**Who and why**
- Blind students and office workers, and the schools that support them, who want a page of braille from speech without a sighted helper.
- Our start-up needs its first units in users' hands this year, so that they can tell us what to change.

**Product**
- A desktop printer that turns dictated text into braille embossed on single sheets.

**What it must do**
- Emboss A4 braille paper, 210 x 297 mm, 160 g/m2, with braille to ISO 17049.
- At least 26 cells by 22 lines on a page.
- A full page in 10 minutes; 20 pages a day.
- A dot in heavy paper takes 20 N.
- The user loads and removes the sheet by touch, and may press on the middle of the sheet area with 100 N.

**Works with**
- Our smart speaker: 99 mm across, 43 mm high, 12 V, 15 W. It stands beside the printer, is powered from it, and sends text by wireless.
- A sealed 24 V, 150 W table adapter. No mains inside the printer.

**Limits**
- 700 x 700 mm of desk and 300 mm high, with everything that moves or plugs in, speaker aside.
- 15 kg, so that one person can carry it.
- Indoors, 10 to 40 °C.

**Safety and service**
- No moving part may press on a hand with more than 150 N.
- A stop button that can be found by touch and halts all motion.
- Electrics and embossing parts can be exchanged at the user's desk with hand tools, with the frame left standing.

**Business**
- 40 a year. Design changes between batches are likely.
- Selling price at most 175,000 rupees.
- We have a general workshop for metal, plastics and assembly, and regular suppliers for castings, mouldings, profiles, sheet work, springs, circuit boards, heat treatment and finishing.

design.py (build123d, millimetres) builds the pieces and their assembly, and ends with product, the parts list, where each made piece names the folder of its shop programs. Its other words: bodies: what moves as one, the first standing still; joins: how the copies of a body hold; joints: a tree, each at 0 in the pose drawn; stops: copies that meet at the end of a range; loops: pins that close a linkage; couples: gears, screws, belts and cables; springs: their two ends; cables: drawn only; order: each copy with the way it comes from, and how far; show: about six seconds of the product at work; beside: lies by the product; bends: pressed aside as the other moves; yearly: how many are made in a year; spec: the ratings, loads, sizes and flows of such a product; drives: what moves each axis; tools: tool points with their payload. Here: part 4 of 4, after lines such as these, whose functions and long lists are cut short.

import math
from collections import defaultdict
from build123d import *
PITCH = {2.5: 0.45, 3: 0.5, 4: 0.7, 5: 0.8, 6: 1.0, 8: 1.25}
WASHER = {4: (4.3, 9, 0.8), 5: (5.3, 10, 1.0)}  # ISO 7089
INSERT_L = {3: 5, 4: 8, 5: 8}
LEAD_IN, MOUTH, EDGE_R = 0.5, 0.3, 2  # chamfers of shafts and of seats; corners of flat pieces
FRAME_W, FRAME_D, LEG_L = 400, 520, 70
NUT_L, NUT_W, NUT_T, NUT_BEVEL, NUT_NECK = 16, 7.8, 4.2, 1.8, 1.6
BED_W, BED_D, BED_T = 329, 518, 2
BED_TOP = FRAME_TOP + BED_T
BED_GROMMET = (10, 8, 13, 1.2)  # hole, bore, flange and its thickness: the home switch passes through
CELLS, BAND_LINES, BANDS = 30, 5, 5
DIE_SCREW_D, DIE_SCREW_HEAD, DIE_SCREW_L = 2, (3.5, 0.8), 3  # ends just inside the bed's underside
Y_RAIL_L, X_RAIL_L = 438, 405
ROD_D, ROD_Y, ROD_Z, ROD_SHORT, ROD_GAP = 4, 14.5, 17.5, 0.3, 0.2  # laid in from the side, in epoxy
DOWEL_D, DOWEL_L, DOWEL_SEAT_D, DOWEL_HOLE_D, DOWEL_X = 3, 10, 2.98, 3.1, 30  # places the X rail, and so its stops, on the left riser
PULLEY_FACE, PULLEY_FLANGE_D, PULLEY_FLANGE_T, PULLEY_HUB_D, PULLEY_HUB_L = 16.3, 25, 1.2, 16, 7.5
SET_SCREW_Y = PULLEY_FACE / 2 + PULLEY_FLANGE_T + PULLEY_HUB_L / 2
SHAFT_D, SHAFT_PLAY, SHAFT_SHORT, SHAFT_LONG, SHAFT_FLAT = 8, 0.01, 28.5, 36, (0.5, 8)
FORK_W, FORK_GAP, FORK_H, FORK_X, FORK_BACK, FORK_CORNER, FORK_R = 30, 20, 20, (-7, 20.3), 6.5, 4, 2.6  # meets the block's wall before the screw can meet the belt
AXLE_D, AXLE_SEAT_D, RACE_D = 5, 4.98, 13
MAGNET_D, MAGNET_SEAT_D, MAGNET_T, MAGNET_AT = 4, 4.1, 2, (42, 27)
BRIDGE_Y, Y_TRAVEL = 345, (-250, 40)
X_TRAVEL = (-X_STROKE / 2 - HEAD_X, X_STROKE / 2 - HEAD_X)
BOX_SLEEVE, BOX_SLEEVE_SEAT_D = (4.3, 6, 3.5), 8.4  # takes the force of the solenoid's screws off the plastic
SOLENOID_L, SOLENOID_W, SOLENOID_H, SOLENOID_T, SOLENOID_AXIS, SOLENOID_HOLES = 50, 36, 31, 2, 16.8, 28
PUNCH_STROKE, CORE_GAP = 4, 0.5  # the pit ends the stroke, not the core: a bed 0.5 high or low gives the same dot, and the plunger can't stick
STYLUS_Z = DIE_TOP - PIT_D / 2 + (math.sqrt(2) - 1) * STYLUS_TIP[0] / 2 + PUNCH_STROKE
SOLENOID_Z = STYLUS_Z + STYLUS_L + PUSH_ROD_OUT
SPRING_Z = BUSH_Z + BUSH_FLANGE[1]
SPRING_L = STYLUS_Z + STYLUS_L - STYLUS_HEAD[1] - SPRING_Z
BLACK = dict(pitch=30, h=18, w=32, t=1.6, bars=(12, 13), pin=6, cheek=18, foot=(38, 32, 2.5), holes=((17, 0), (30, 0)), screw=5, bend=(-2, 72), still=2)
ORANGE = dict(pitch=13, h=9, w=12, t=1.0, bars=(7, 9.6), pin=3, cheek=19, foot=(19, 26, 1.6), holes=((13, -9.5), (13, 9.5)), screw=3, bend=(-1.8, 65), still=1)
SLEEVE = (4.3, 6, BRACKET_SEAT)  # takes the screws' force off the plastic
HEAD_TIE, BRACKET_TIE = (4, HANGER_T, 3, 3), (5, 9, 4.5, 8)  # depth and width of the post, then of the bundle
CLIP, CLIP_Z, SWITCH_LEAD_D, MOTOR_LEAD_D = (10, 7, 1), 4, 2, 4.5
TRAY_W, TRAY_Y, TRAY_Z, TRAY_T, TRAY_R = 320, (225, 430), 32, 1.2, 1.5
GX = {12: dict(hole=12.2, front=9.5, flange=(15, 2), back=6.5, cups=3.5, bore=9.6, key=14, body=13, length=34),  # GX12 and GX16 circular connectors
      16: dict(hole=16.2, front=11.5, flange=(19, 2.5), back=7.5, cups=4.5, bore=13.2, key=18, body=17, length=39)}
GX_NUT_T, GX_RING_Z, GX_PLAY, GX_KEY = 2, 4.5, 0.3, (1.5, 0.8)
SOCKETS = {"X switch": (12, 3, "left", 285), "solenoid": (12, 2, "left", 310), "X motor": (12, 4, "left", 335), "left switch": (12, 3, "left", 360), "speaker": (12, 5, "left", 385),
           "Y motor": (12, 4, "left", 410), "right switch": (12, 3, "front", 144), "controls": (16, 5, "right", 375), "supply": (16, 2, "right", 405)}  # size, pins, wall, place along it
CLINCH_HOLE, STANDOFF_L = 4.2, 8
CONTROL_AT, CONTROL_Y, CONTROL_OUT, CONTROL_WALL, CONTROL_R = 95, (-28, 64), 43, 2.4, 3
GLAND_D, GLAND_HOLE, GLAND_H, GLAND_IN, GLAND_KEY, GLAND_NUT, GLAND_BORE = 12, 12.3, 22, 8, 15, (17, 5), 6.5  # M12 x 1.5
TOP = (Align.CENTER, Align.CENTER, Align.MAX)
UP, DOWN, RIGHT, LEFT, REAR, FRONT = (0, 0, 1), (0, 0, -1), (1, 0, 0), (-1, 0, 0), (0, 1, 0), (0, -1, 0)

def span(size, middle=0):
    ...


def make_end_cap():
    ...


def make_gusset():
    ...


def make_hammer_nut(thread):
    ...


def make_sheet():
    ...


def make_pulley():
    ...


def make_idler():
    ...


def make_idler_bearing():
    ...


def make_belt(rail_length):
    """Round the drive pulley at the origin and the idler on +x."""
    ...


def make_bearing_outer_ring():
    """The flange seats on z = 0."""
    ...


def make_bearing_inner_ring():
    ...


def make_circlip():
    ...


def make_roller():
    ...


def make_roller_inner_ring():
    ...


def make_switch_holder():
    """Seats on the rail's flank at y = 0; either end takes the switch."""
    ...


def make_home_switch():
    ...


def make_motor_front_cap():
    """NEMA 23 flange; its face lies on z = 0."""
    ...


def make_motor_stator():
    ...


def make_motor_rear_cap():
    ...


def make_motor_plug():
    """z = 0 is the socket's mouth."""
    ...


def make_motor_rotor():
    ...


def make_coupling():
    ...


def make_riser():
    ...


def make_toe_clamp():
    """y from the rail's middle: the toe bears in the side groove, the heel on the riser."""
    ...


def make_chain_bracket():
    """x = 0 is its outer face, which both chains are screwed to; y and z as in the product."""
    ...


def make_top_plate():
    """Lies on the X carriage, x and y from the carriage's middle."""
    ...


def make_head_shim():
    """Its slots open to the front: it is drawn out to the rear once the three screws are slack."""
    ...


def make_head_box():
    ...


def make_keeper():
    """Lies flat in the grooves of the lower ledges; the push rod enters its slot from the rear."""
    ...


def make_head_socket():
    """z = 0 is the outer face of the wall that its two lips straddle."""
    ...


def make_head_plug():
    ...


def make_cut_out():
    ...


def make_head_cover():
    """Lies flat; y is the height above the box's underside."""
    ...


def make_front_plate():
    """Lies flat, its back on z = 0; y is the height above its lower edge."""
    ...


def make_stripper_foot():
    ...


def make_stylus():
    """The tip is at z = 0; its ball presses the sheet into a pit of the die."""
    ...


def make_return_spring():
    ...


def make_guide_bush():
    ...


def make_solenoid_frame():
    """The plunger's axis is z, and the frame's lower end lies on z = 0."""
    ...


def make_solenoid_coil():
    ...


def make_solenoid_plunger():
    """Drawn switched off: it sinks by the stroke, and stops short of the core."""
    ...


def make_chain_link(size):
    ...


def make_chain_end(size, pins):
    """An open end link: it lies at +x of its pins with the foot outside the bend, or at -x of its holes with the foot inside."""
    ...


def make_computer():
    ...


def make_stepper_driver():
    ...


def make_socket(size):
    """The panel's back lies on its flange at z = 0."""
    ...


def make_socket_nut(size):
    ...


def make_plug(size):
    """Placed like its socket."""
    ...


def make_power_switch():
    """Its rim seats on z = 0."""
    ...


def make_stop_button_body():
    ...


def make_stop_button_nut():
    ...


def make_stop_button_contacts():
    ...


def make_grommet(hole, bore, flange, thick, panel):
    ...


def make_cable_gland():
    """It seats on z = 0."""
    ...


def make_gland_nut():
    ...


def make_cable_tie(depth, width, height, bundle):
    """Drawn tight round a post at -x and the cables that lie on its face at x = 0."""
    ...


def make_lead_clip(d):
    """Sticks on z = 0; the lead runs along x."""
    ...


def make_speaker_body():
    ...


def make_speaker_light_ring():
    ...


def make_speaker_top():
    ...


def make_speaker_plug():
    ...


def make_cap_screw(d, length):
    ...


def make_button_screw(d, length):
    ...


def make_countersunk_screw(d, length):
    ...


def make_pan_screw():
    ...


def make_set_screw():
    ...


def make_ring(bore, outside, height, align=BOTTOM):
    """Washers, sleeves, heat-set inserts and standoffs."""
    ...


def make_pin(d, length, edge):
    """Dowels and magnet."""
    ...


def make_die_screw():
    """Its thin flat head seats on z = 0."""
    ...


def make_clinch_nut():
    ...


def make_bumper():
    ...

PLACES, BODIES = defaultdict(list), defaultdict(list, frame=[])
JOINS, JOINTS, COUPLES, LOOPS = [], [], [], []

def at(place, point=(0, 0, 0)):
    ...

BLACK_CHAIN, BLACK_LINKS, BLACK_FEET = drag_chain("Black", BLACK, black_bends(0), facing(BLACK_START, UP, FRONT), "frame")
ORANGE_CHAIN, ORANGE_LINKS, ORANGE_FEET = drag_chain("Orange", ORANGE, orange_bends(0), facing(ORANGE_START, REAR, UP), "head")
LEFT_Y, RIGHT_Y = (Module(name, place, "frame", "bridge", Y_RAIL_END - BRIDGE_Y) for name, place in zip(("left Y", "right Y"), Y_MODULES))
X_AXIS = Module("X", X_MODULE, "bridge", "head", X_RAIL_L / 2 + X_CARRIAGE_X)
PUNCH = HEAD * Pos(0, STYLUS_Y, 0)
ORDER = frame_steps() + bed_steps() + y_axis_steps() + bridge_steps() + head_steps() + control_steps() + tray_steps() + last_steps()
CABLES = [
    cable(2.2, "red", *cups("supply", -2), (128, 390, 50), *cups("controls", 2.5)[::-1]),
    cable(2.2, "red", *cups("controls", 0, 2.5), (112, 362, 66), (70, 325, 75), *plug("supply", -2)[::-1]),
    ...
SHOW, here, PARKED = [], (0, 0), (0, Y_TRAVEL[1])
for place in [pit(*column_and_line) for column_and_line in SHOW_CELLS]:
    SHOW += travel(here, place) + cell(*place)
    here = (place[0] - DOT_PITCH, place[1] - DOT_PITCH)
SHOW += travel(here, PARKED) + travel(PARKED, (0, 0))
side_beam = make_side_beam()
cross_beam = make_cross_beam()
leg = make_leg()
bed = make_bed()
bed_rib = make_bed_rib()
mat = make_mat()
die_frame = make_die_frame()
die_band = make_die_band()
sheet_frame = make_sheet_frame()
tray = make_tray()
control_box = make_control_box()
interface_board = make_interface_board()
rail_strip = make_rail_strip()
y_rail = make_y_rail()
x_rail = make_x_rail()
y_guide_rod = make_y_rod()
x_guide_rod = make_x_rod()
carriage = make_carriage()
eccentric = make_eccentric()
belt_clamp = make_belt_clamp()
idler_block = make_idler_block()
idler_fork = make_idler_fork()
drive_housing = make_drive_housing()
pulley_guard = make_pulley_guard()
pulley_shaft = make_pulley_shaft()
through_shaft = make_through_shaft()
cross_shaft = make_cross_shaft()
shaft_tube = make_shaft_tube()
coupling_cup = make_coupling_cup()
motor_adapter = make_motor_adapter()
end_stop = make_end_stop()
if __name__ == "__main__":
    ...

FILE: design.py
    switch_holder = make_switch_holder()
    riser = make_riser()
    toe_clamp = make_toe_clamp()
    chain_bracket = make_chain_bracket()
    top_plate = make_top_plate()
    head_shim = make_head_shim()
    head_box = make_head_box()
    head_cover = make_head_cover()
    keeper = make_keeper()
    front_plate = make_front_plate()
    stripper_foot = make_stripper_foot()
    stylus = make_stylus()
    return_spring = make_return_spring()
    end_cap = make_end_cap()
    gusset = make_gusset()
    hammer_nut_m5 = make_hammer_nut(5)
    hammer_nut_m6 = make_hammer_nut(6)
    sheet = make_sheet()
    pulley = make_pulley()
    idler = make_idler()
    idler_bearing = make_idler_bearing()
    idler_axle = make_pin(AXLE_D, FORK_W, 0.5)
    dowel = make_pin(DOWEL_D, DOWEL_L, MOUTH)
    y_belt = make_belt(Y_RAIL_L)
    x_belt = make_belt(X_RAIL_L)
    bearing_outer_ring = make_bearing_outer_ring()
    bearing_inner_ring = make_bearing_inner_ring()
    circlip = make_circlip()
    roller = make_roller()
    roller_inner_ring = make_roller_inner_ring()
    magnet = make_pin(MAGNET_D, MAGNET_T, 0.15)
    die_screw = make_die_screw()
    bumper = make_bumper()
    home_switch = make_home_switch()
    coupling = make_coupling()
    motor_front_cap = make_motor_front_cap()
    motor_stator = make_motor_stator()
    motor_rear_cap = make_motor_rear_cap()
    motor_rotor = make_motor_rotor()
    motor_plug = make_motor_plug()
    guide_bush = make_guide_bush()
    solenoid_frame = make_solenoid_frame()
    solenoid_coil = make_solenoid_coil()
    solenoid_plunger = make_solenoid_plunger()
    thermal_cut_out = make_cut_out()
    head_socket = make_head_socket()
    head_plug = make_head_plug()
    black_chain_link = make_chain_link(BLACK)
    black_chain_hole_end = make_chain_end(BLACK, False)
    black_chain_pin_end = make_chain_end(BLACK, True)
    orange_chain_link = make_chain_link(ORANGE)
    orange_chain_hole_end = make_chain_end(ORANGE, False)
    orange_chain_pin_end = make_chain_end(ORANGE, True)
    stepper_driver = make_stepper_driver()
    computer = make_computer()
    socket_gx12_2 = make_socket(12)
    socket_gx12_3 = make_socket(12)
    socket_gx12_4 = make_socket(12)
    socket_gx12_5 = make_socket(12)
    socket_gx16_2 = make_socket(16)
    socket_gx16_5 = make_socket(16)
    socket_nut_gx12 = make_socket_nut(12)
    socket_nut_gx16 = make_socket_nut(16)
    plug_gx12_2 = make_plug(12)
    plug_gx12_3 = make_plug(12)
    plug_gx12_4 = make_plug(12)
    plug_gx12_5 = make_plug(12)
    plug_gx16_2 = make_plug(16)
    plug_gx16_5 = make_plug(16)
    power_switch = make_power_switch()
    stop_button = make_stop_button_body()
    stop_button_nut = make_stop_button_nut()
    stop_button_contacts = make_stop_button_contacts()
    bed_grommet = make_grommet(*BED_GROMMET, BED_T)
    sleeve = make_ring(*SLEEVE)
    solenoid_sleeve = make_ring(*BOX_SLEEVE)
    cable_gland = make_cable_gland()
    gland_nut = make_gland_nut()
    bundle_tie = make_cable_tie(*BRACKET_TIE)
    solenoid_lead_tie = make_cable_tie(*HEAD_TIE)
    switch_lead_clip = make_lead_clip(SWITCH_LEAD_D)
    motor_lead_clip = make_lead_clip(MOTOR_LEAD_D)
    speaker_body = make_speaker_body()
    speaker_light_ring = make_speaker_light_ring()
    speaker_top = make_speaker_top()
    speaker_plug = make_speaker_plug()
    standoff_m2_5x8 = make_ring(2.5, CLINCH_HOLE, STANDOFF_L)
    standoff_m3x8 = make_ring(3, CLINCH_HOLE, STANDOFF_L)
    clinch_nut_m3 = make_clinch_nut()
    insert_m3 = make_ring(3, 4, INSERT_L[3], TOP)
    insert_m4 = make_ring(4, 5, INSERT_L[4], TOP)
    insert_m5 = make_ring(5, 6, INSERT_L[5], TOP)
    washer_m4 = make_ring(*WASHER[4])
    washer_m5 = make_ring(*WASHER[5])
    pan_screw_m2_5x6 = make_pan_screw()
    set_screw_m4x4 = make_set_screw()
    button_screw_m3x6 = make_button_screw(3, 6)
    button_screw_m3x8 = make_button_screw(3, 8)
    button_screw_m4x6 = make_button_screw(4, 6)
    button_screw_m4x10 = make_button_screw(4, 10)
    button_screw_m4x14 = make_button_screw(4, 14)
    button_screw_m4x16 = make_button_screw(4, 16)
    button_screw_m5x8 = make_button_screw(5, 8)
    button_screw_m6x10 = make_button_screw(6, 10)
    button_screw_m8x20 = make_button_screw(8, 20)
    cap_screw_m3x6 = make_cap_screw(3, 6)
    cap_screw_m3x12 = make_cap_screw(3, 12)
    cap_screw_m3x22 = make_cap_screw(3, 22)
    cap_screw_m3x30 = make_cap_screw(3, 30)
    cap_screw_m4x12 = make_cap_screw(4, 12)
    cap_screw_m4x20 = make_cap_screw(4, 20)
    cap_screw_m4x22 = make_cap_screw(4, 22)
    cap_screw_m4x30 = make_cap_screw(4, 30)
    cap_screw_m5x10 = make_cap_screw(5, 10)
    cap_screw_m5x12 = make_cap_screw(5, 12)
    cap_screw_m5x50 = make_cap_screw(5, 50)
    countersunk_screw_m3x10 = make_countersunk_screw(3, 10)
    countersunk_screw_m3x12 = make_countersunk_screw(3, 12)
    countersunk_screw_m4x10 = make_countersunk_screw(4, 10)

    assembly = Compound(children=[
        *[place * side_beam for place in PLACES["Side beam"]],  # Side beam
        *[place * cross_beam for place in PLACES["Cross beam"]],  # Cross beam
        *[place * leg for place in PLACES["Leg"]],  # Leg
        *[place * bed for place in PLACES["Bed"]],  # Bed
        *[place * bed_rib for place in PLACES["Bed rib"]],  # Bed rib
        *[place * mat for place in PLACES["Mat"]],  # Mat
        *[place * die_frame for place in PLACES["Die frame"]],  # Die frame
        *[place * die_band for place in PLACES["Die band"]],  # Die band
        *[place * sheet_frame for place in PLACES["Sheet frame"]],  # Sheet frame
        *[place * tray for place in PLACES["Tray"]],  # Tray
        *[place * control_box for place in PLACES["Control box"]],  # Control box
        *[place * interface_board for place in PLACES["Interface board"]],  # Interface board
        *[place * rail_strip for place in PLACES["Rail strip"]],  # Rail strip
        *[place * y_rail for place in PLACES["Y rail"]],  # Y rail
        *[place * x_rail for place in PLACES["X rail"]],  # X rail
        *[place * y_guide_rod for place in PLACES["Y guide rod"]],  # Y guide rod
        *[place * x_guide_rod for place in PLACES["X guide rod"]],  # X guide rod
        *[place * carriage for place in PLACES["Carriage"]],  # Carriage
        *[place * eccentric for place in PLACES["Eccentric"]],  # Eccentric
        *[place * belt_clamp for place in PLACES["Belt clamp"]],  # Belt clamp
        *[place * idler_block for place in PLACES["Idler block"]],  # Idler block
        *[place * idler_fork for place in PLACES["Idler fork"]],  # Idler fork
        *[place * drive_housing for place in PLACES["Drive housing"]],  # Drive housing
        *[place * pulley_guard for place in PLACES["Pulley guard"]],  # Pulley guard
        *[place * pulley_shaft for place in PLACES["Pulley shaft"]],  # Pulley shaft
        *[place * through_shaft for place in PLACES["Through shaft"]],  # Through shaft
        *[place * cross_shaft for place in PLACES["Cross shaft"]],  # Cross shaft
        *[place * shaft_tube for place in PLACES["Shaft tube"]],  # Shaft tube
        *[place * coupling_cup for place in PLACES["Coupling cup"]],  # Coupling cup
        *[place * motor_adapter for place in PLACES["Motor adapter"]],  # Motor adapter
        *[place * end_stop for place in PLACES["End stop"]],  # End stop
        *[place * switch_holder for place in PLACES["Switch holder"]],  # Switch holder
        *[place * riser for place in PLACES["Riser"]],  # Riser
        *[place * toe_clamp for place in PLACES["Toe clamp"]],  # Toe clamp
        *[place * chain_bracket for place in PLACES["Chain bracket"]],  # Chain bracket
        *[place * top_plate for place in PLACES["Top plate"]],  # Top plate
        *[place * head_shim for place in PLACES["Head shim"]],  # Head shim
        *[place * head_box for place in PLACES["Head box"]],  # Head box
        *[place * head_cover for place in PLACES["Head cover"]],  # Head cover
        *[place * keeper for place in PLACES["Keeper"]],  # Keeper
        *[place * front_plate for place in PLACES["Front plate"]],  # Front plate
        *[place * stripper_foot for place in PLACES["Stripper foot"]],  # Stripper foot
        *[place * stylus for place in PLACES["Stylus"]],  # Stylus
        *[place * return_spring for place in PLACES["Return spring"]],  # Return spring
        *[place * end_cap for place in PLACES["End cap"]],  # End cap
        *[place * gusset for place in PLACES["Gusset"]],  # Gusset
        *[place * hammer_nut_m5 for place in PLACES["Hammer nut M5"]],  # Hammer nut M5
        *[place * hammer_nut_m6 for place in PLACES["Hammer nut M6"]],  # Hammer nut M6
        *[place * sheet for place in PLACES["Sheet"]],  # Sheet
        *[place * pulley for place in PLACES["Pulley"]],  # Pulley
        *[place * idler for place in PLACES["Idler"]],  # Idler
        *[place * idler_bearing for place in PLACES["Idler bearing"]],  # Idler bearing
        *[place * idler_axle for place in PLACES["Idler axle"]],  # Idler axle
        *[place * dowel for place in PLACES["Dowel"]],  # Dowel
        *[place * y_belt for place in PLACES["Y belt"]],  # Y belt
        *[place * x_belt for place in PLACES["X belt"]],  # X belt
        *[place * bearing_outer_ring for place in PLACES["Bearing outer ring"]],  # Bearing outer ring
        *[place * bearing_inner_ring for place in PLACES["Bearing inner ring"]],  # Bearing inner ring
        *[place * circlip for place in PLACES["Circlip"]],  # Circlip
        *[place * roller for place in PLACES["Roller"]],  # Roller
        *[place * roller_inner_ring for place in PLACES["Roller inner ring"]],  # Roller inner ring
        *[place * magnet for place in PLACES["Magnet"]],  # Magnet
        *[place * die_screw for place in PLACES["Die screw"]],  # Die screw
        *[place * bumper for place in PLACES["Bumper"]],  # Bumper
        *[place * home_switch for place in PLACES["Home switch"]],  # Home switch
        *[place * coupling for place in PLACES["Coupling"]],  # Coupling
        *[place * motor_front_cap for place in PLACES["Motor front cap"]],  # Motor front cap
        *[place * motor_stator for place in PLACES["Motor stator"]],  # Motor stator
        *[place * motor_rear_cap for place in PLACES["Motor rear cap"]],  # Motor rear cap
        *[place * motor_rotor for place in PLACES["Motor rotor"]],  # Motor rotor
        *[place * motor_plug for place in PLACES["Motor plug"]],  # Motor plug
        *[place * guide_bush for place in PLACES["Guide bush"]],  # Guide bush
        *[place * solenoid_frame for place in PLACES["Solenoid frame"]],  # Solenoid frame
        *[place * solenoid_coil for place in PLACES["Solenoid coil"]],  # Solenoid coil
        *[place * solenoid_plunger for place in PLACES["Solenoid plunger"]],  # Solenoid plunger
        *[place * thermal_cut_out for place in PLACES["Thermal cut-out"]],  # Thermal cut-out
        *[place * head_socket for place in PLACES["Head socket"]],  # Head socket
        *[place * head_plug for place in PLACES["Head plug"]],  # Head plug
        *[place * black_chain_link for place in PLACES["Black chain link"]],  # Black chain link
        *[place * black_chain_hole_end for place in PLACES["Black chain hole end"]],  # Black chain hole end
        *[place * black_chain_pin_end for place in PLACES["Black chain pin end"]],  # Black chain pin end
        *[place * orange_chain_link for place in PLACES["Orange chain link"]],  # Orange chain link
        *[place * orange_chain_hole_end for place in PLACES["Orange chain hole end"]],  # Orange chain hole end
        *[place * orange_chain_pin_end for place in PLACES["Orange chain pin end"]],  # Orange chain pin end
        *[place * stepper_driver for place in PLACES["Stepper driver"]],  # Stepper driver
        *[place * computer for place in PLACES["Computer"]],  # Computer
        *[place * socket_gx12_2 for place in PLACES["Socket GX12, 2 pins"]],  # Socket GX12, 2 pins
        *[place * socket_gx12_3 for place in PLACES["Socket GX12, 3 pins"]],  # Socket GX12, 3 pins
        *[place * socket_gx12_4 for place in PLACES["Socket GX12, 4 pins"]],  # Socket GX12, 4 pins
        *[place * socket_gx12_5 for place in PLACES["Socket GX12, 5 pins"]],  # Socket GX12, 5 pins
        *[place * socket_gx16_2 for place in PLACES["Socket GX16, 2 pins"]],  # Socket GX16, 2 pins
        *[place * socket_gx16_5 for place in PLACES["Socket GX16, 5 pins"]],  # Socket GX16, 5 pins
        *[place * socket_nut_gx12 for place in PLACES["Socket nut GX12"]],  # Socket nut GX12
        *[place * socket_nut_gx16 for place in PLACES["Socket nut GX16"]],  # Socket nut GX16
        *[place * plug_gx12_2 for place in PLACES["Plug GX12, 2 pins"]],  # Plug GX12, 2 pins
        *[place * plug_gx12_3 for place in PLACES["Plug GX12, 3 pins"]],  # Plug GX12, 3 pins
        *[place * plug_gx12_4 for place in PLACES["Plug GX12, 4 pins"]],  # Plug GX12, 4 pins
        *[place * plug_gx12_5 for place in PLACES["Plug GX12, 5 pins"]],  # Plug GX12, 5 pins
        *[place * plug_gx16_2 for place in PLACES["Plug GX16, 2 pins"]],  # Plug GX16, 2 pins
        *[place * plug_gx16_5 for place in PLACES["Plug GX16, 5 pins"]],  # Plug GX16, 5 pins
        *[place * power_switch for place in PLACES["Power switch"]],  # Power switch
        *[place * stop_button for place in PLACES["Stop button"]],  # Stop button
        *[place * stop_button_nut for place in PLACES["Stop button nut"]],  # Stop button nut
        *[place * stop_button_contacts for place in PLACES["Stop button contacts"]],  # Stop button contacts
        *[place * bed_grommet for place in PLACES["Bed grommet"]],  # Bed grommet
        *[place * sleeve for place in PLACES["Sleeve"]],  # Sleeve
        *[place * solenoid_sleeve for place in PLACES["Solenoid sleeve"]],  # Solenoid sleeve
        *[place * cable_gland for place in PLACES["Cable gland"]],  # Cable gland
        *[place * gland_nut for place in PLACES["Gland nut"]],  # Gland nut
        *[place * bundle_tie for place in PLACES["Bundle tie"]],  # Bundle tie
        *[place * solenoid_lead_tie for place in PLACES["Solenoid lead tie"]],  # Solenoid lead tie
        *[place * switch_lead_clip for place in PLACES["Switch lead clip"]],  # Switch lead clip
        *[place * motor_lead_clip for place in PLACES["Motor lead clip"]],  # Motor lead clip
        *[place * speaker_body for place in PLACES["Speaker body"]],  # Speaker body
        *[place * speaker_light_ring for place in PLACES["Speaker light ring"]],  # Speaker light ring
        *[place * speaker_top for place in PLACES["Speaker top"]],  # Speaker top
        *[place * speaker_plug for place in PLACES["Speaker plug"]],  # Speaker plug
        *[place * standoff_m2_5x8 for place in PLACES["Standoff M2.5x8"]],  # Standoff M2.5x8
        *[place * standoff_m3x8 for place in PLACES["Standoff M3x8"]],  # Standoff M3x8
        *[place * clinch_nut_m3 for place in PLACES["Clinch nut M3"]],  # Clinch nut M3
        *[place * insert_m3 for place in PLACES["Insert M3"]],  # Insert M3
        *[place * insert_m4 for place in PLACES["Insert M4"]],  # Insert M4
        *[place * insert_m5 for place in PLACES["Insert M5"]],  # Insert M5
        *[place * washer_m4 for place in PLACES["Washer M4"]],  # Washer M4
        *[place * washer_m5 for place in PLACES["Washer M5"]],  # Washer M5
        *[place * pan_screw_m2_5x6 for place in PLACES["Pan screw M2.5x6"]],  # Pan screw M2.5x6
        *[place * set_screw_m4x4 for place in PLACES["Set screw M4x4, nylon patch"]],  # Set screw M4x4, nylon patch
        *[place * button_screw_m3x6 for place in PLACES["Button screw M3x6"]],  # Button screw M3x6
        *[place * button_screw_m3x8 for place in PLACES["Button screw M3x8"]],  # Button screw M3x8
        *[place * button_screw_m4x6 for place in PLACES["Button screw M4x6"]],  # Button screw M4x6
        *[place * button_screw_m4x10 for place in PLACES["Button screw M4x10, nylon patch"]],  # Button screw M4x10, nylon patch
        *[place * button_screw_m4x14 for place in PLACES["Button screw M4x14, nylon patch"]],  # Button screw M4x14, nylon patch
        *[place * button_screw_m4x16 for place in PLACES["Button screw M4x16, nylon patch"]],  # Button screw M4x16, nylon patch
        *[place * button_screw_m5x8 for place in PLACES["Button screw M5x8"]],  # Button screw M5x8
        *[place * button_screw_m6x10 for place in PLACES["Button screw M6x10"]],  # Button screw M6x10
        *[place * button_screw_m8x20 for place in PLACES["Button screw M8x20"]],  # Button screw M8x20
        *[place * cap_screw_m3x6 for place in PLACES["Cap screw M3x6"]],  # Cap screw M3x6
        *[place * cap_screw_m3x12 for place in PLACES["Cap screw M3x12, nylon patch"]],  # Cap screw M3x12, nylon patch
        *[place * cap_screw_m3x22 for place in PLACES["Cap screw M3x22"]],  # Cap screw M3x22
        *[place * cap_screw_m3x30 for place in PLACES["Cap screw M3x30"]],  # Cap screw M3x30
        *[place * cap_screw_m4x12 for place in PLACES["Cap screw M4x12, nylon patch"]],  # Cap screw M4x12, nylon patch
        *[place * cap_screw_m4x20 for place in PLACES["Cap screw M4x20"]],  # Cap screw M4x20
        *[place * cap_screw_m4x22 for place in PLACES["Cap screw M4x22"]],  # Cap screw M4x22
        *[place * cap_screw_m4x30 for place in PLACES["Cap screw M4x30"]],  # Cap screw M4x30
        *[place * cap_screw_m5x10 for place in PLACES["Cap screw M5x10"]],  # Cap screw M5x10
        *[place * cap_screw_m5x12 for place in PLACES["Cap screw M5x12"]],  # Cap screw M5x12
        *[place * cap_screw_m5x50 for place in PLACES["Cap screw M5x50"]],  # Cap screw M5x50
        *[place * countersunk_screw_m3x10 for place in PLACES["Countersunk screw M3x10, nylon patch"]],  # Countersunk screw M3x10, nylon patch
        *[place * countersunk_screw_m3x12 for place in PLACES["Countersunk screw M3x12"]],  # Countersunk screw M3x12
        *[place * countersunk_screw_m4x10 for place in PLACES["Countersunk screw M4x10, nylon patch"]],  # Countersunk screw M4x10, nylon patch
    ])


def bought(name, finish, material, grams, **words):
    return {"bought": name, "finish": finish, "material": material, "grams": grams, **words}


def fine_thread(male, d, start, end):
    return {"male": male, "d": d, "pitch": 1, "from": [0, 0, start], "to": [0, 0, end]}


def tapped(d, start, end):
    return {"male": False, "d": d, "pitch": PITCH[d], "from": list(start), "to": list(end)}


MOTOR_NAME = "stepper motor NEMA 23 x 64, 1.8 degrees, 1.5 N m, 2.8 A"
SOLENOID_NAME = "open-frame push solenoid 24 V 20 W, 25% duty, frame 50 x 36 x 31, short plunger, no spring, 15 N at stroke 4"
BLACK_NAME, ORANGE_NAME = "drag chain 18 x 32, pitch 30, 15 links with end brackets", "drag chain 9 x 12, pitch 13, 30 links with end brackets"
STOP_NAME, SPEAKER_NAME = "emergency stop button 16 mm, 30 mm head, twist release, 2 NC, 5 A", "smart speaker 99 x 43, 12 V 15 W"
BEARING_NAME, ROLLER_NAME, IDLER_NAME = "flanged ball bearing F688-2Z, 8 x 16 x 5", "U-groove guide roller bearing SG10, 4 x 13 x 6", "idler pulley HTD 3M, 24 teeth, on ball bearings, bore 5"
GLAND_NAME = "cable gland M12 x 1.5, nylon, for 3 to 6.5, with locknut"
CONNECTORS = sorted({(size, pins) for size, pins, *_ in SOCKETS.values()})
SCREW_STANDARDS = {"Cap": "ISO4762", "Button": "ISO7380", "Countersunk": "ISO10642", "Pan": "ISO7045", "Set": "ISO4026"}
BRIGHT_SCREWS = ("Cap screw M3x6", "Cap screw M3x22", "Cap screw M4x22", "Cap screw M5x10", "Cap screw M5x12", "Button screw M3x6", "Button screw M4x14, nylon patch", "Button screw M5x8", "Pan screw M2.5x6")

product = {
    "name": "Voice-enabled braille printer",
    "yearly": 40,
    "pieces": {
        "Side beam": {"folder": "side_beam", "material": "aluminium 6063-T6", "finish": "aluminium"},
        "Cross beam": {"folder": "cross_beam", "material": "aluminium 6063-T6", "finish": "aluminium"},
        "Leg": {"folder": "leg", "material": "aluminium 6063-T6", "finish": "aluminium"},
        "Bed": {"folder": "bed", "material": "aluminium 5052-H32", "finish": "aluminium"},
        "Bed rib": {"folder": "bed_rib", "material": "aluminium 6063-T6", "finish": "aluminium"},
        "Mat": {"folder": "mat", "material": "foam", "finish": "#f6f5fb plastic"},
        "Die frame": {"folder": "die_frame", "material": "aluminium 5052-H32", "finish": "aluminium"},
        "Die band": {"folder": "die_band", "material": "aluminium 6061-T6", "finish": "aluminium"},
        "Sheet frame": {"folder": "sheet_frame", "material": "steel DC01", "finish": "#f6f5fb paint"},
        "Control box": {"folder": "control_box", "material": "PETG", "finish": "yellow plastic"},
        "Tray": {"folder": "tray", "material": "aluminium 5052-H32", "finish": "aluminium"},
        "Interface board": {"folder": "interface_board", "material": "FR4", "finish": "green plastic"},
        "Rail strip": {"folder": "rail_strip", "material": "aluminium 6061-T6", "finish": "black anodised"},
        "Y rail": {"folder": "y_rail", "material": "aluminium 6063-T6", "finish": "#7c7874 anodised"},
        "X rail": {"folder": "x_rail", "material": "aluminium 6063-T6", "finish": "#7c7874 anodised"},
        "Y guide rod": {"folder": "y_rod", "material": "hardened shaft steel", "finish": "steel"},
        "X guide rod": {"folder": "x_rod", "material": "hardened shaft steel", "finish": "steel"},
        "Carriage": {"folder": "carriage", "material": "aluminium 6061-T6", "finish": "aluminium"},
        "Eccentric": {"folder": "eccentric", "material": "brass C360", "finish": "brass"},
        "Belt clamp": {"folder": "belt_clamp", "material": "aluminium 6061-T6", "finish": "aluminium"},
        "Idler block": {"folder": "idler_block", "material": "aluminium 6061-T6", "finish": "black anodised"},
        "Idler fork": {"folder": "idler_fork", "material": "aluminium 6061-T6", "finish": "aluminium"},
        "Drive housing": {"folder": "drive_housing", "material": "aluminium 6061-T6", "finish": "black anodised"},
        "Pulley guard": {"folder": "pulley_guard", "material": "aluminium 5052-H32", "finish": "black anodised"},
        "Pulley shaft": {"folder": "pulley_shaft", "material": "stainless steel 303", "finish": "stainless steel"},
        "Through shaft": {"folder": "through_shaft", "material": "stainless steel 303", "finish": "stainless steel"},
        "Cross shaft": {"folder": "cross_shaft", "material": "stainless steel 303", "finish": "stainless steel"},
        "Shaft tube": {"folder": "shaft_tube", "material": "aluminium 6063-T6", "finish": "aluminium"},
        "Coupling cup": {"folder": "coupling_cup", "material": "PETG", "finish": "black plastic"},
        "Motor adapter": {"folder": "motor_adapter", "material": "aluminium 6061-T6", "finish": "aluminium"},
        "End stop": {"folder": "end_stop", "material": "aluminium 6061-T6", "finish": "black anodised"},
        "Switch holder": {"folder": "switch_holder", "material": "PETG", "finish": "#2c1c34 plastic"},
        "Riser": {"folder": "riser", "material": "aluminium 6061-T6", "finish": "#2c1c34 anodised"},
        "Toe clamp": {"folder": "toe_clamp", "material": "aluminium 6061-T6", "finish": "black anodised"},
        "Chain bracket": {"folder": "chain_bracket", "material": "PETG", "finish": "#d4d4d6 plastic"},
        "Top plate": {"folder": "top_plate", "material": "aluminium 6061-T6", "finish": "black anodised"},
        "Head shim": {"folder": "head_shim", "material": "stainless steel 304", "finish": "stainless steel"},
        "Head box": {"folder": "head_box", "material": "ASA", "finish": "black plastic"},
        "Head cover": {"folder": "head_cover", "material": "ASA", "finish": "black plastic"},
        "Keeper": {"folder": "keeper", "material": "stainless steel 304", "finish": "stainless steel"},
        "Front plate": {"folder": "front_plate", "material": "aluminium 6061-T6", "finish": "black anodised"},
        "Stripper foot": {"folder": "stripper_foot", "material": "aluminium 5052-H32", "finish": "aluminium"},
        "Stylus": {"folder": "stylus", "material": "tool steel O1", "finish": "steel"},
        "Return spring": {"folder": "return_spring", "material": "spring steel", "finish": "steel"},
        "End cap": bought("end cap for 35 x 35 profile, with barbed peg", "black plastic", "PA6", 4),
        "Gusset": bought("corner gusset 35 x 35 x 28, slot 8", "aluminium", "aluminium A380", 26),
        **{f"Hammer nut M{d}": bought(f"hammer nut M{d}, slot 8", "zinc steel", "steel", 3.5, threads=[tapped(d, (0, 0, NUT_NECK), (0, 0, -NUT_T))]) for d in (5, 6)},
        "Sheet": bought("braille paper A4, 160 g/m2", "#f4f3fc plastic", "card", 10, prop=True, flexible=True),
        "Pulley": bought("timing pulley HTD 3M, 24 teeth, for 15 wide, bore 8, tapped for one set screw", "aluminium", "aluminium", 17, threads=[tapped(4, (PULLEY_HUB_D / 2, 0, SET_SCREW_Y), (SHAFT_D / 2, 0, SET_SCREW_Y))]),
        "Idler": bought(IDLER_NAME, "aluminium", "aluminium", 12),
        "Idler bearing": bought(IDLER_NAME, "steel", "steel", 8),
        "Idler axle": {"bought": "ISO2338 5x30"},
        "Dowel": {"bought": f"ISO2338 {DOWEL_D}x{DOWEL_L}"},
        "Y belt": bought("timing belt HTD 3M x 15, polyurethane with steel cords, 1020 long", "#ecebe6 plastic", "TPU", 33),
        "X belt": bought("timing belt HTD 3M x 15, polyurethane with steel cords, 954 long", "#ecebe6 plastic", "TPU", 31),
        "Bearing outer ring": bought(BEARING_NAME, "steel", "steel", 3),
        "Bearing inner ring": bought(BEARING_NAME, "steel", "steel", 1.5),
        "Circlip": bought("circlip DIN 471, 8 x 0.8", "blackened steel", "spring steel", 0.2, flexible=True),
        "Roller": bought(ROLLER_NAME, "steel", "steel", 3),
        "Roller inner ring": bought(ROLLER_NAME, "steel", "steel", 1.5),
        "Magnet": {"bought": "MAGNET 4x2"},
        "Die screw": bought("thin-head screw M2 x 3, head 3.5 x 0.8, cross recess, nylon patch", "zinc steel", "steel", 0.1,
                            threads=[{"male": True, "d": DIE_SCREW_D, "pitch": 0.4, "from": [0, 0, 0], "to": [0, 0, -DIE_SCREW_L]}]),
        "Bumper": {"bought": "FOOT 8x3"},
        "Home switch": bought("Hall switch 5 V 5 mA, potted 8 x 6 x 4, with lead", "black plastic", "PBT-GF30", 1),
        "Coupling": bought("clamp jaw coupling 20 x 25, bores 8 and 8, no backlash, 5 N m", "aluminium", "aluminium", 16),
        "Motor front cap": bought(MOTOR_NAME, "aluminium", "aluminium", 50),
        "Motor stator": bought(MOTOR_NAME, "black paint", "steel", 470),
        "Motor rear cap": bought(MOTOR_NAME, "aluminium", "aluminium", 60),
        "Motor rotor": bought(MOTOR_NAME, "steel", "steel", 240),
        "Motor plug": bought("keyed 6-way plug, pitch 2.5, 3 A, crimped on the motor's lead", "black plastic", "PA6", 0.6),
        "Guide bush": bought("sintered bronze flanged bush 4 x 8 x 8", "bronze", "sintered bronze", 3),
        "Solenoid frame": bought(SOLENOID_NAME, "zinc steel", "steel", 76, threads=[tapped(4, (0, -SOLENOID_AXIS, z), (0, SOLENOID_T - SOLENOID_AXIS, z)) for z in span(SOLENOID_HOLES, SOLENOID_L / 2)]),

        "Solenoid coil": bought(SOLENOID_NAME, "blue plastic", "copper", 131),
        "Solenoid plunger": bought(SOLENOID_NAME, "steel", "steel", 48),
        "Thermal cut-out": bought("insulated bimetal thermal cut-out 15 x 7 x 3.5, opens at 80 C, 2 A", "white plastic", "PBT-GF30", 1.5),
        "Head socket": bought("keyed 2-way panel socket, pitch 2, 2 A, for a 3 mm wall", "black plastic", "PA6", 0.6),
        "Head plug": bought("keyed 2-way plug, pitch 2, 2 A, crimped on its lead", "black plastic", "PA6", 0.3),
        **{f"Black chain {part}": bought(BLACK_NAME, "black plastic", "PA6", grams) for part, grams in (("link", 6), ("hole end", 7), ("pin end", 7))},
        **{f"Orange chain {part}": bought(ORANGE_NAME, "#f86a08 plastic", "PA6", grams) for part, grams in (("link", 0.7), ("hole end", 1.2), ("pin end", 1.2))},
        "Stepper driver": bought("stepper driver 24 V, 4 A peak, step and direction at 5 V 7 mA, 92 x 58 x 21", "black paint", "aluminium", 115),
        "Computer": bought("single-board computer 85 x 56, 5 V 6 W, with wireless", "green plastic", "FR4", 46),
        **{f"Socket GX{size}, {pins} pins": bought(f"GX aviation connector, {size} mm panel socket, {pins} pins, 5 A", "nickel", "zinc", {12: 6, 16: 12}[size], threads=[fine_thread(True, size, 0, GX[size]["front"])])
           for size, pins in CONNECTORS},
        **{f"Socket nut GX{size}": bought(f"panel nut M{size} x 1", "nickel", "brass", {12: 1, 16: 1.4}[size], threads=[fine_thread(False, size, TRAY_T, TRAY_T + GX_NUT_T)]) for size in GX},
        **{f"Plug GX{size}, {pins} pins": bought(f"GX aviation plug GX{size}-{pins}, {pins} contacts, 5 A", "nickel", "zinc", {12: 12, 16: 24}[size], threads=[fine_thread(False, size, GX_RING_Z, GX[size]["front"])])
           for size, pins in CONNECTORS},
        "Power switch": bought("rocker switch 21 x 15, cut-out 19.2 x 13, one pole, 10 A, snap-in", "black plastic", "PA6", 4),
        "Stop button": bought(STOP_NAME, "red plastic", "PA6", 12, threads=[fine_thread(True, 16, 0, -9.5)]),
        "Stop button nut": bought(STOP_NAME, "black plastic", "PA6", 1, threads=[fine_thread(False, 16, -CONTROL_WALL, -CONTROL_WALL - 4)]),
        "Stop button contacts": bought(STOP_NAME, "black plastic", "PA6", 8),
        "Cable gland": bought(GLAND_NAME, "black plastic", "PA6", 4, threads=[{"male": True, "d": GLAND_D, "pitch": 1.5, "from": [0, 0, 0], "to": [0, 0, -GLAND_IN]}]),
        "Gland nut": bought(GLAND_NAME, "black plastic", "PA6", 1, threads=[{"male": False, "d": GLAND_D, "pitch": 1.5, "from": [0, 0, -CONTROL_WALL], "to": [0, 0, -CONTROL_WALL - GLAND_NUT[1]]}]),
        **{name: bought("cable tie 2.5 x 100, nylon, 80 N", "black plastic", "PA6", 0.3, flexible=True) for name in ("Bundle tie", "Solenoid lead tie")},
        "Switch lead clip": bought("self-adhesive clip for a 2 mm lead", "black plastic", "PA6", 0.1),
        "Motor lead clip": bought("self-adhesive clip for a 4.5 mm lead", "black plastic", "PA6", 0.2),
        "Bed grommet": bought("rubber grommet for a 10 mm hole, bore 8, groove 2", "black rubber", "rubber", 0.3, flexible=True),
        "Sleeve": bought("knurled compression limiter 4.3 x 6 x 15", "brass", "brass", 1.8),
        "Solenoid sleeve": bought("knurled compression limiter 4.3 x 6 x 3.5", "brass", "brass", 0.4),
        "Speaker body": bought(SPEAKER_NAME, "black fabric", "PC-ABS", 265),
        "Speaker light ring": bought(SPEAKER_NAME, "#12a4f4 plastic", "PC", 5),
        "Speaker top": bought(SPEAKER_NAME, "#303134 plastic", "PC-ABS", 30),
        "Speaker plug": bought("DC plug 4.0 x 1.7, moulded on its lead", "black plastic", "PVC", 4),
        "Standoff M2.5x8": {"bought": "STANDOFF M2.5x8"},
        "Standoff M3x8": {"bought": "STANDOFF M3x8"},
        "Clinch nut M3": {"bought": "CLINCH M3"},
        **{f"Insert M{d}": {"bought": f"INSERT M{d}x{length}"} for d, length in INSERT_L.items()},
        **{f"Washer M{d}": {"bought": f"ISO7089 M{d}"} for d in WASHER},
        # a nylon patch, DIN 267-28, locks the screws that turn or shake, and lets them be set again
        **{name: {"bought": f"{SCREW_STANDARDS[name.split()[0]]} {name.split()[2].rstrip(',')}", "finish": "zinc steel" if name in BRIGHT_SCREWS else "blackened steel"} for name in PLACES if " screw " in name},
    },
    "bodies": dict(BODIES),
    "joins": JOINS,
    "joints": [
        {"name": "Y", "type": "slide", "on": "frame", "moves": "bridge", "at": at(LEFT_Y.carriage_at, (0, 0, ROD_Z)), "axis": list(REAR), "range": list(Y_TRAVEL)},
        {"name": "X", "type": "slide", "on": "bridge", "moves": "head", "at": at(X_AXIS.carriage_at, (0, 0, ROD_Z)), "axis": list(RIGHT), "range": list(X_TRAVEL)},
        {"name": "punch", "type": "slide", "on": "head", "moves": "punch", "at": at(PUNCH, (0, 0, SOLENOID_Z)), "axis": list(DOWN), "range": [0, PUNCH_STROKE]},
        *JOINTS,
    ],
    "loops": LOOPS,
    "couples": COUPLES,
    "stops": [{"joint": "punch", "at": 0, "between": ["Solenoid plunger-1", f"Bumper-{len(PLACES['Bumper'])}"]},  # X and Y meet their bumpers a little past their ranges
              {"joint": "punch", "at": PUNCH_STROKE, "between": ["Stylus-1", f"Die band-{BANDS}"]}],
    "springs": [{"copy": "Return spring-1", "from": ["head", at(PUNCH, (0, 0, SPRING_Z))], "to": ["punch", at(PUNCH, (0, 0, SPRING_Z + SPRING_L))]}],
    "drives": [  # 0.5 and 0.82 N m at the pulley's pitch radius, with both drivers set to 2 A; 300 mm/s is 250 rpm
        {"joint": "Y", "by": LEFT_Y.motor, "rated": 43, "peak": 71, "speed": 300},
        {"joint": "X", "by": X_AXIS.motor, "rated": 43, "peak": 71, "speed": 300},
        {"joint": "punch", "by": ["Solenoid frame-1", "Solenoid plunger-1"], "rated": 15, "peak": 40, "speed": 200},  # in pulses of 20 ms, seven a second
    ],
    "tools": [{"on": "Stylus-1", "at": at(PUNCH, (0, 0, STYLUS_Z)), "payload_kg": 0}],
    "bends": [["Sheet-1", "Stylus-1"]],  # the dot stays in the sheet
    # Rails and what they feed:
    #   24 V, 6.25 A   a sealed 150 W table adapter, which is left out, -> supply socket -> power switch; no mains enters the machine. 4 A at most are drawn
    #                  power switch -> one contact of the stop button -> both drivers, 2 A; power switch -> board -> the other contact -> solenoid; 5 x 0.75 mm2 to the control box
    #                  the computer senses a stop, and moves again only when told to home
    #   5 V, 2 A       converter on the board -> computer (flat 20-way lead, with step, direction, punch and switch signals), three home switches, the drivers' inputs
    #   12 V, 2 A      converter on the board -> speaker, by its own lead
    #   Y motor        2 A, as set, from the rear driver, 4 x 0.5 mm2, a plug at each end
    #   X motor        2 A, as set, from the front driver, 4 x 0.5 mm2 through the black chain, a plug at each end
    #   solenoid       switched 24 V, 0.83 A, MOSFET on the board, which ends any pulse after 50 ms and drops the current against 21 V; flat high-flex 2 x 0.25 mm2 through both chains,
    #                  a plug at each end; the thermal cut-out lies in series with the coil
    #   home switches  left Y along the rail strip, right Y through the bed, X through the black chain, each by its plug on the tray to its input on the board
    "cables": CABLES,
    "order": ORDER,
    "show": SHOW,
    "beside": ["Speaker body-1", "Speaker light ring-1", "Speaker top-1", "Speaker plug-1"],
    "spec": {
        "grams": 11000,
        "volts": 24,
        "watts": 150,
        "loads": [{"on": "Stylus-1", "newtons": 20, "way": list(UP), "at": at(PUNCH, (0, 0, STYLUS_Z))},  # a dot in heavy paper
                  {"on": "Bed-1", "newtons": 100, "way": list(DOWN), "at": [0, FRAME_D / 2, BED_TOP]}],  # a hand that smooths the sheet
    },
}
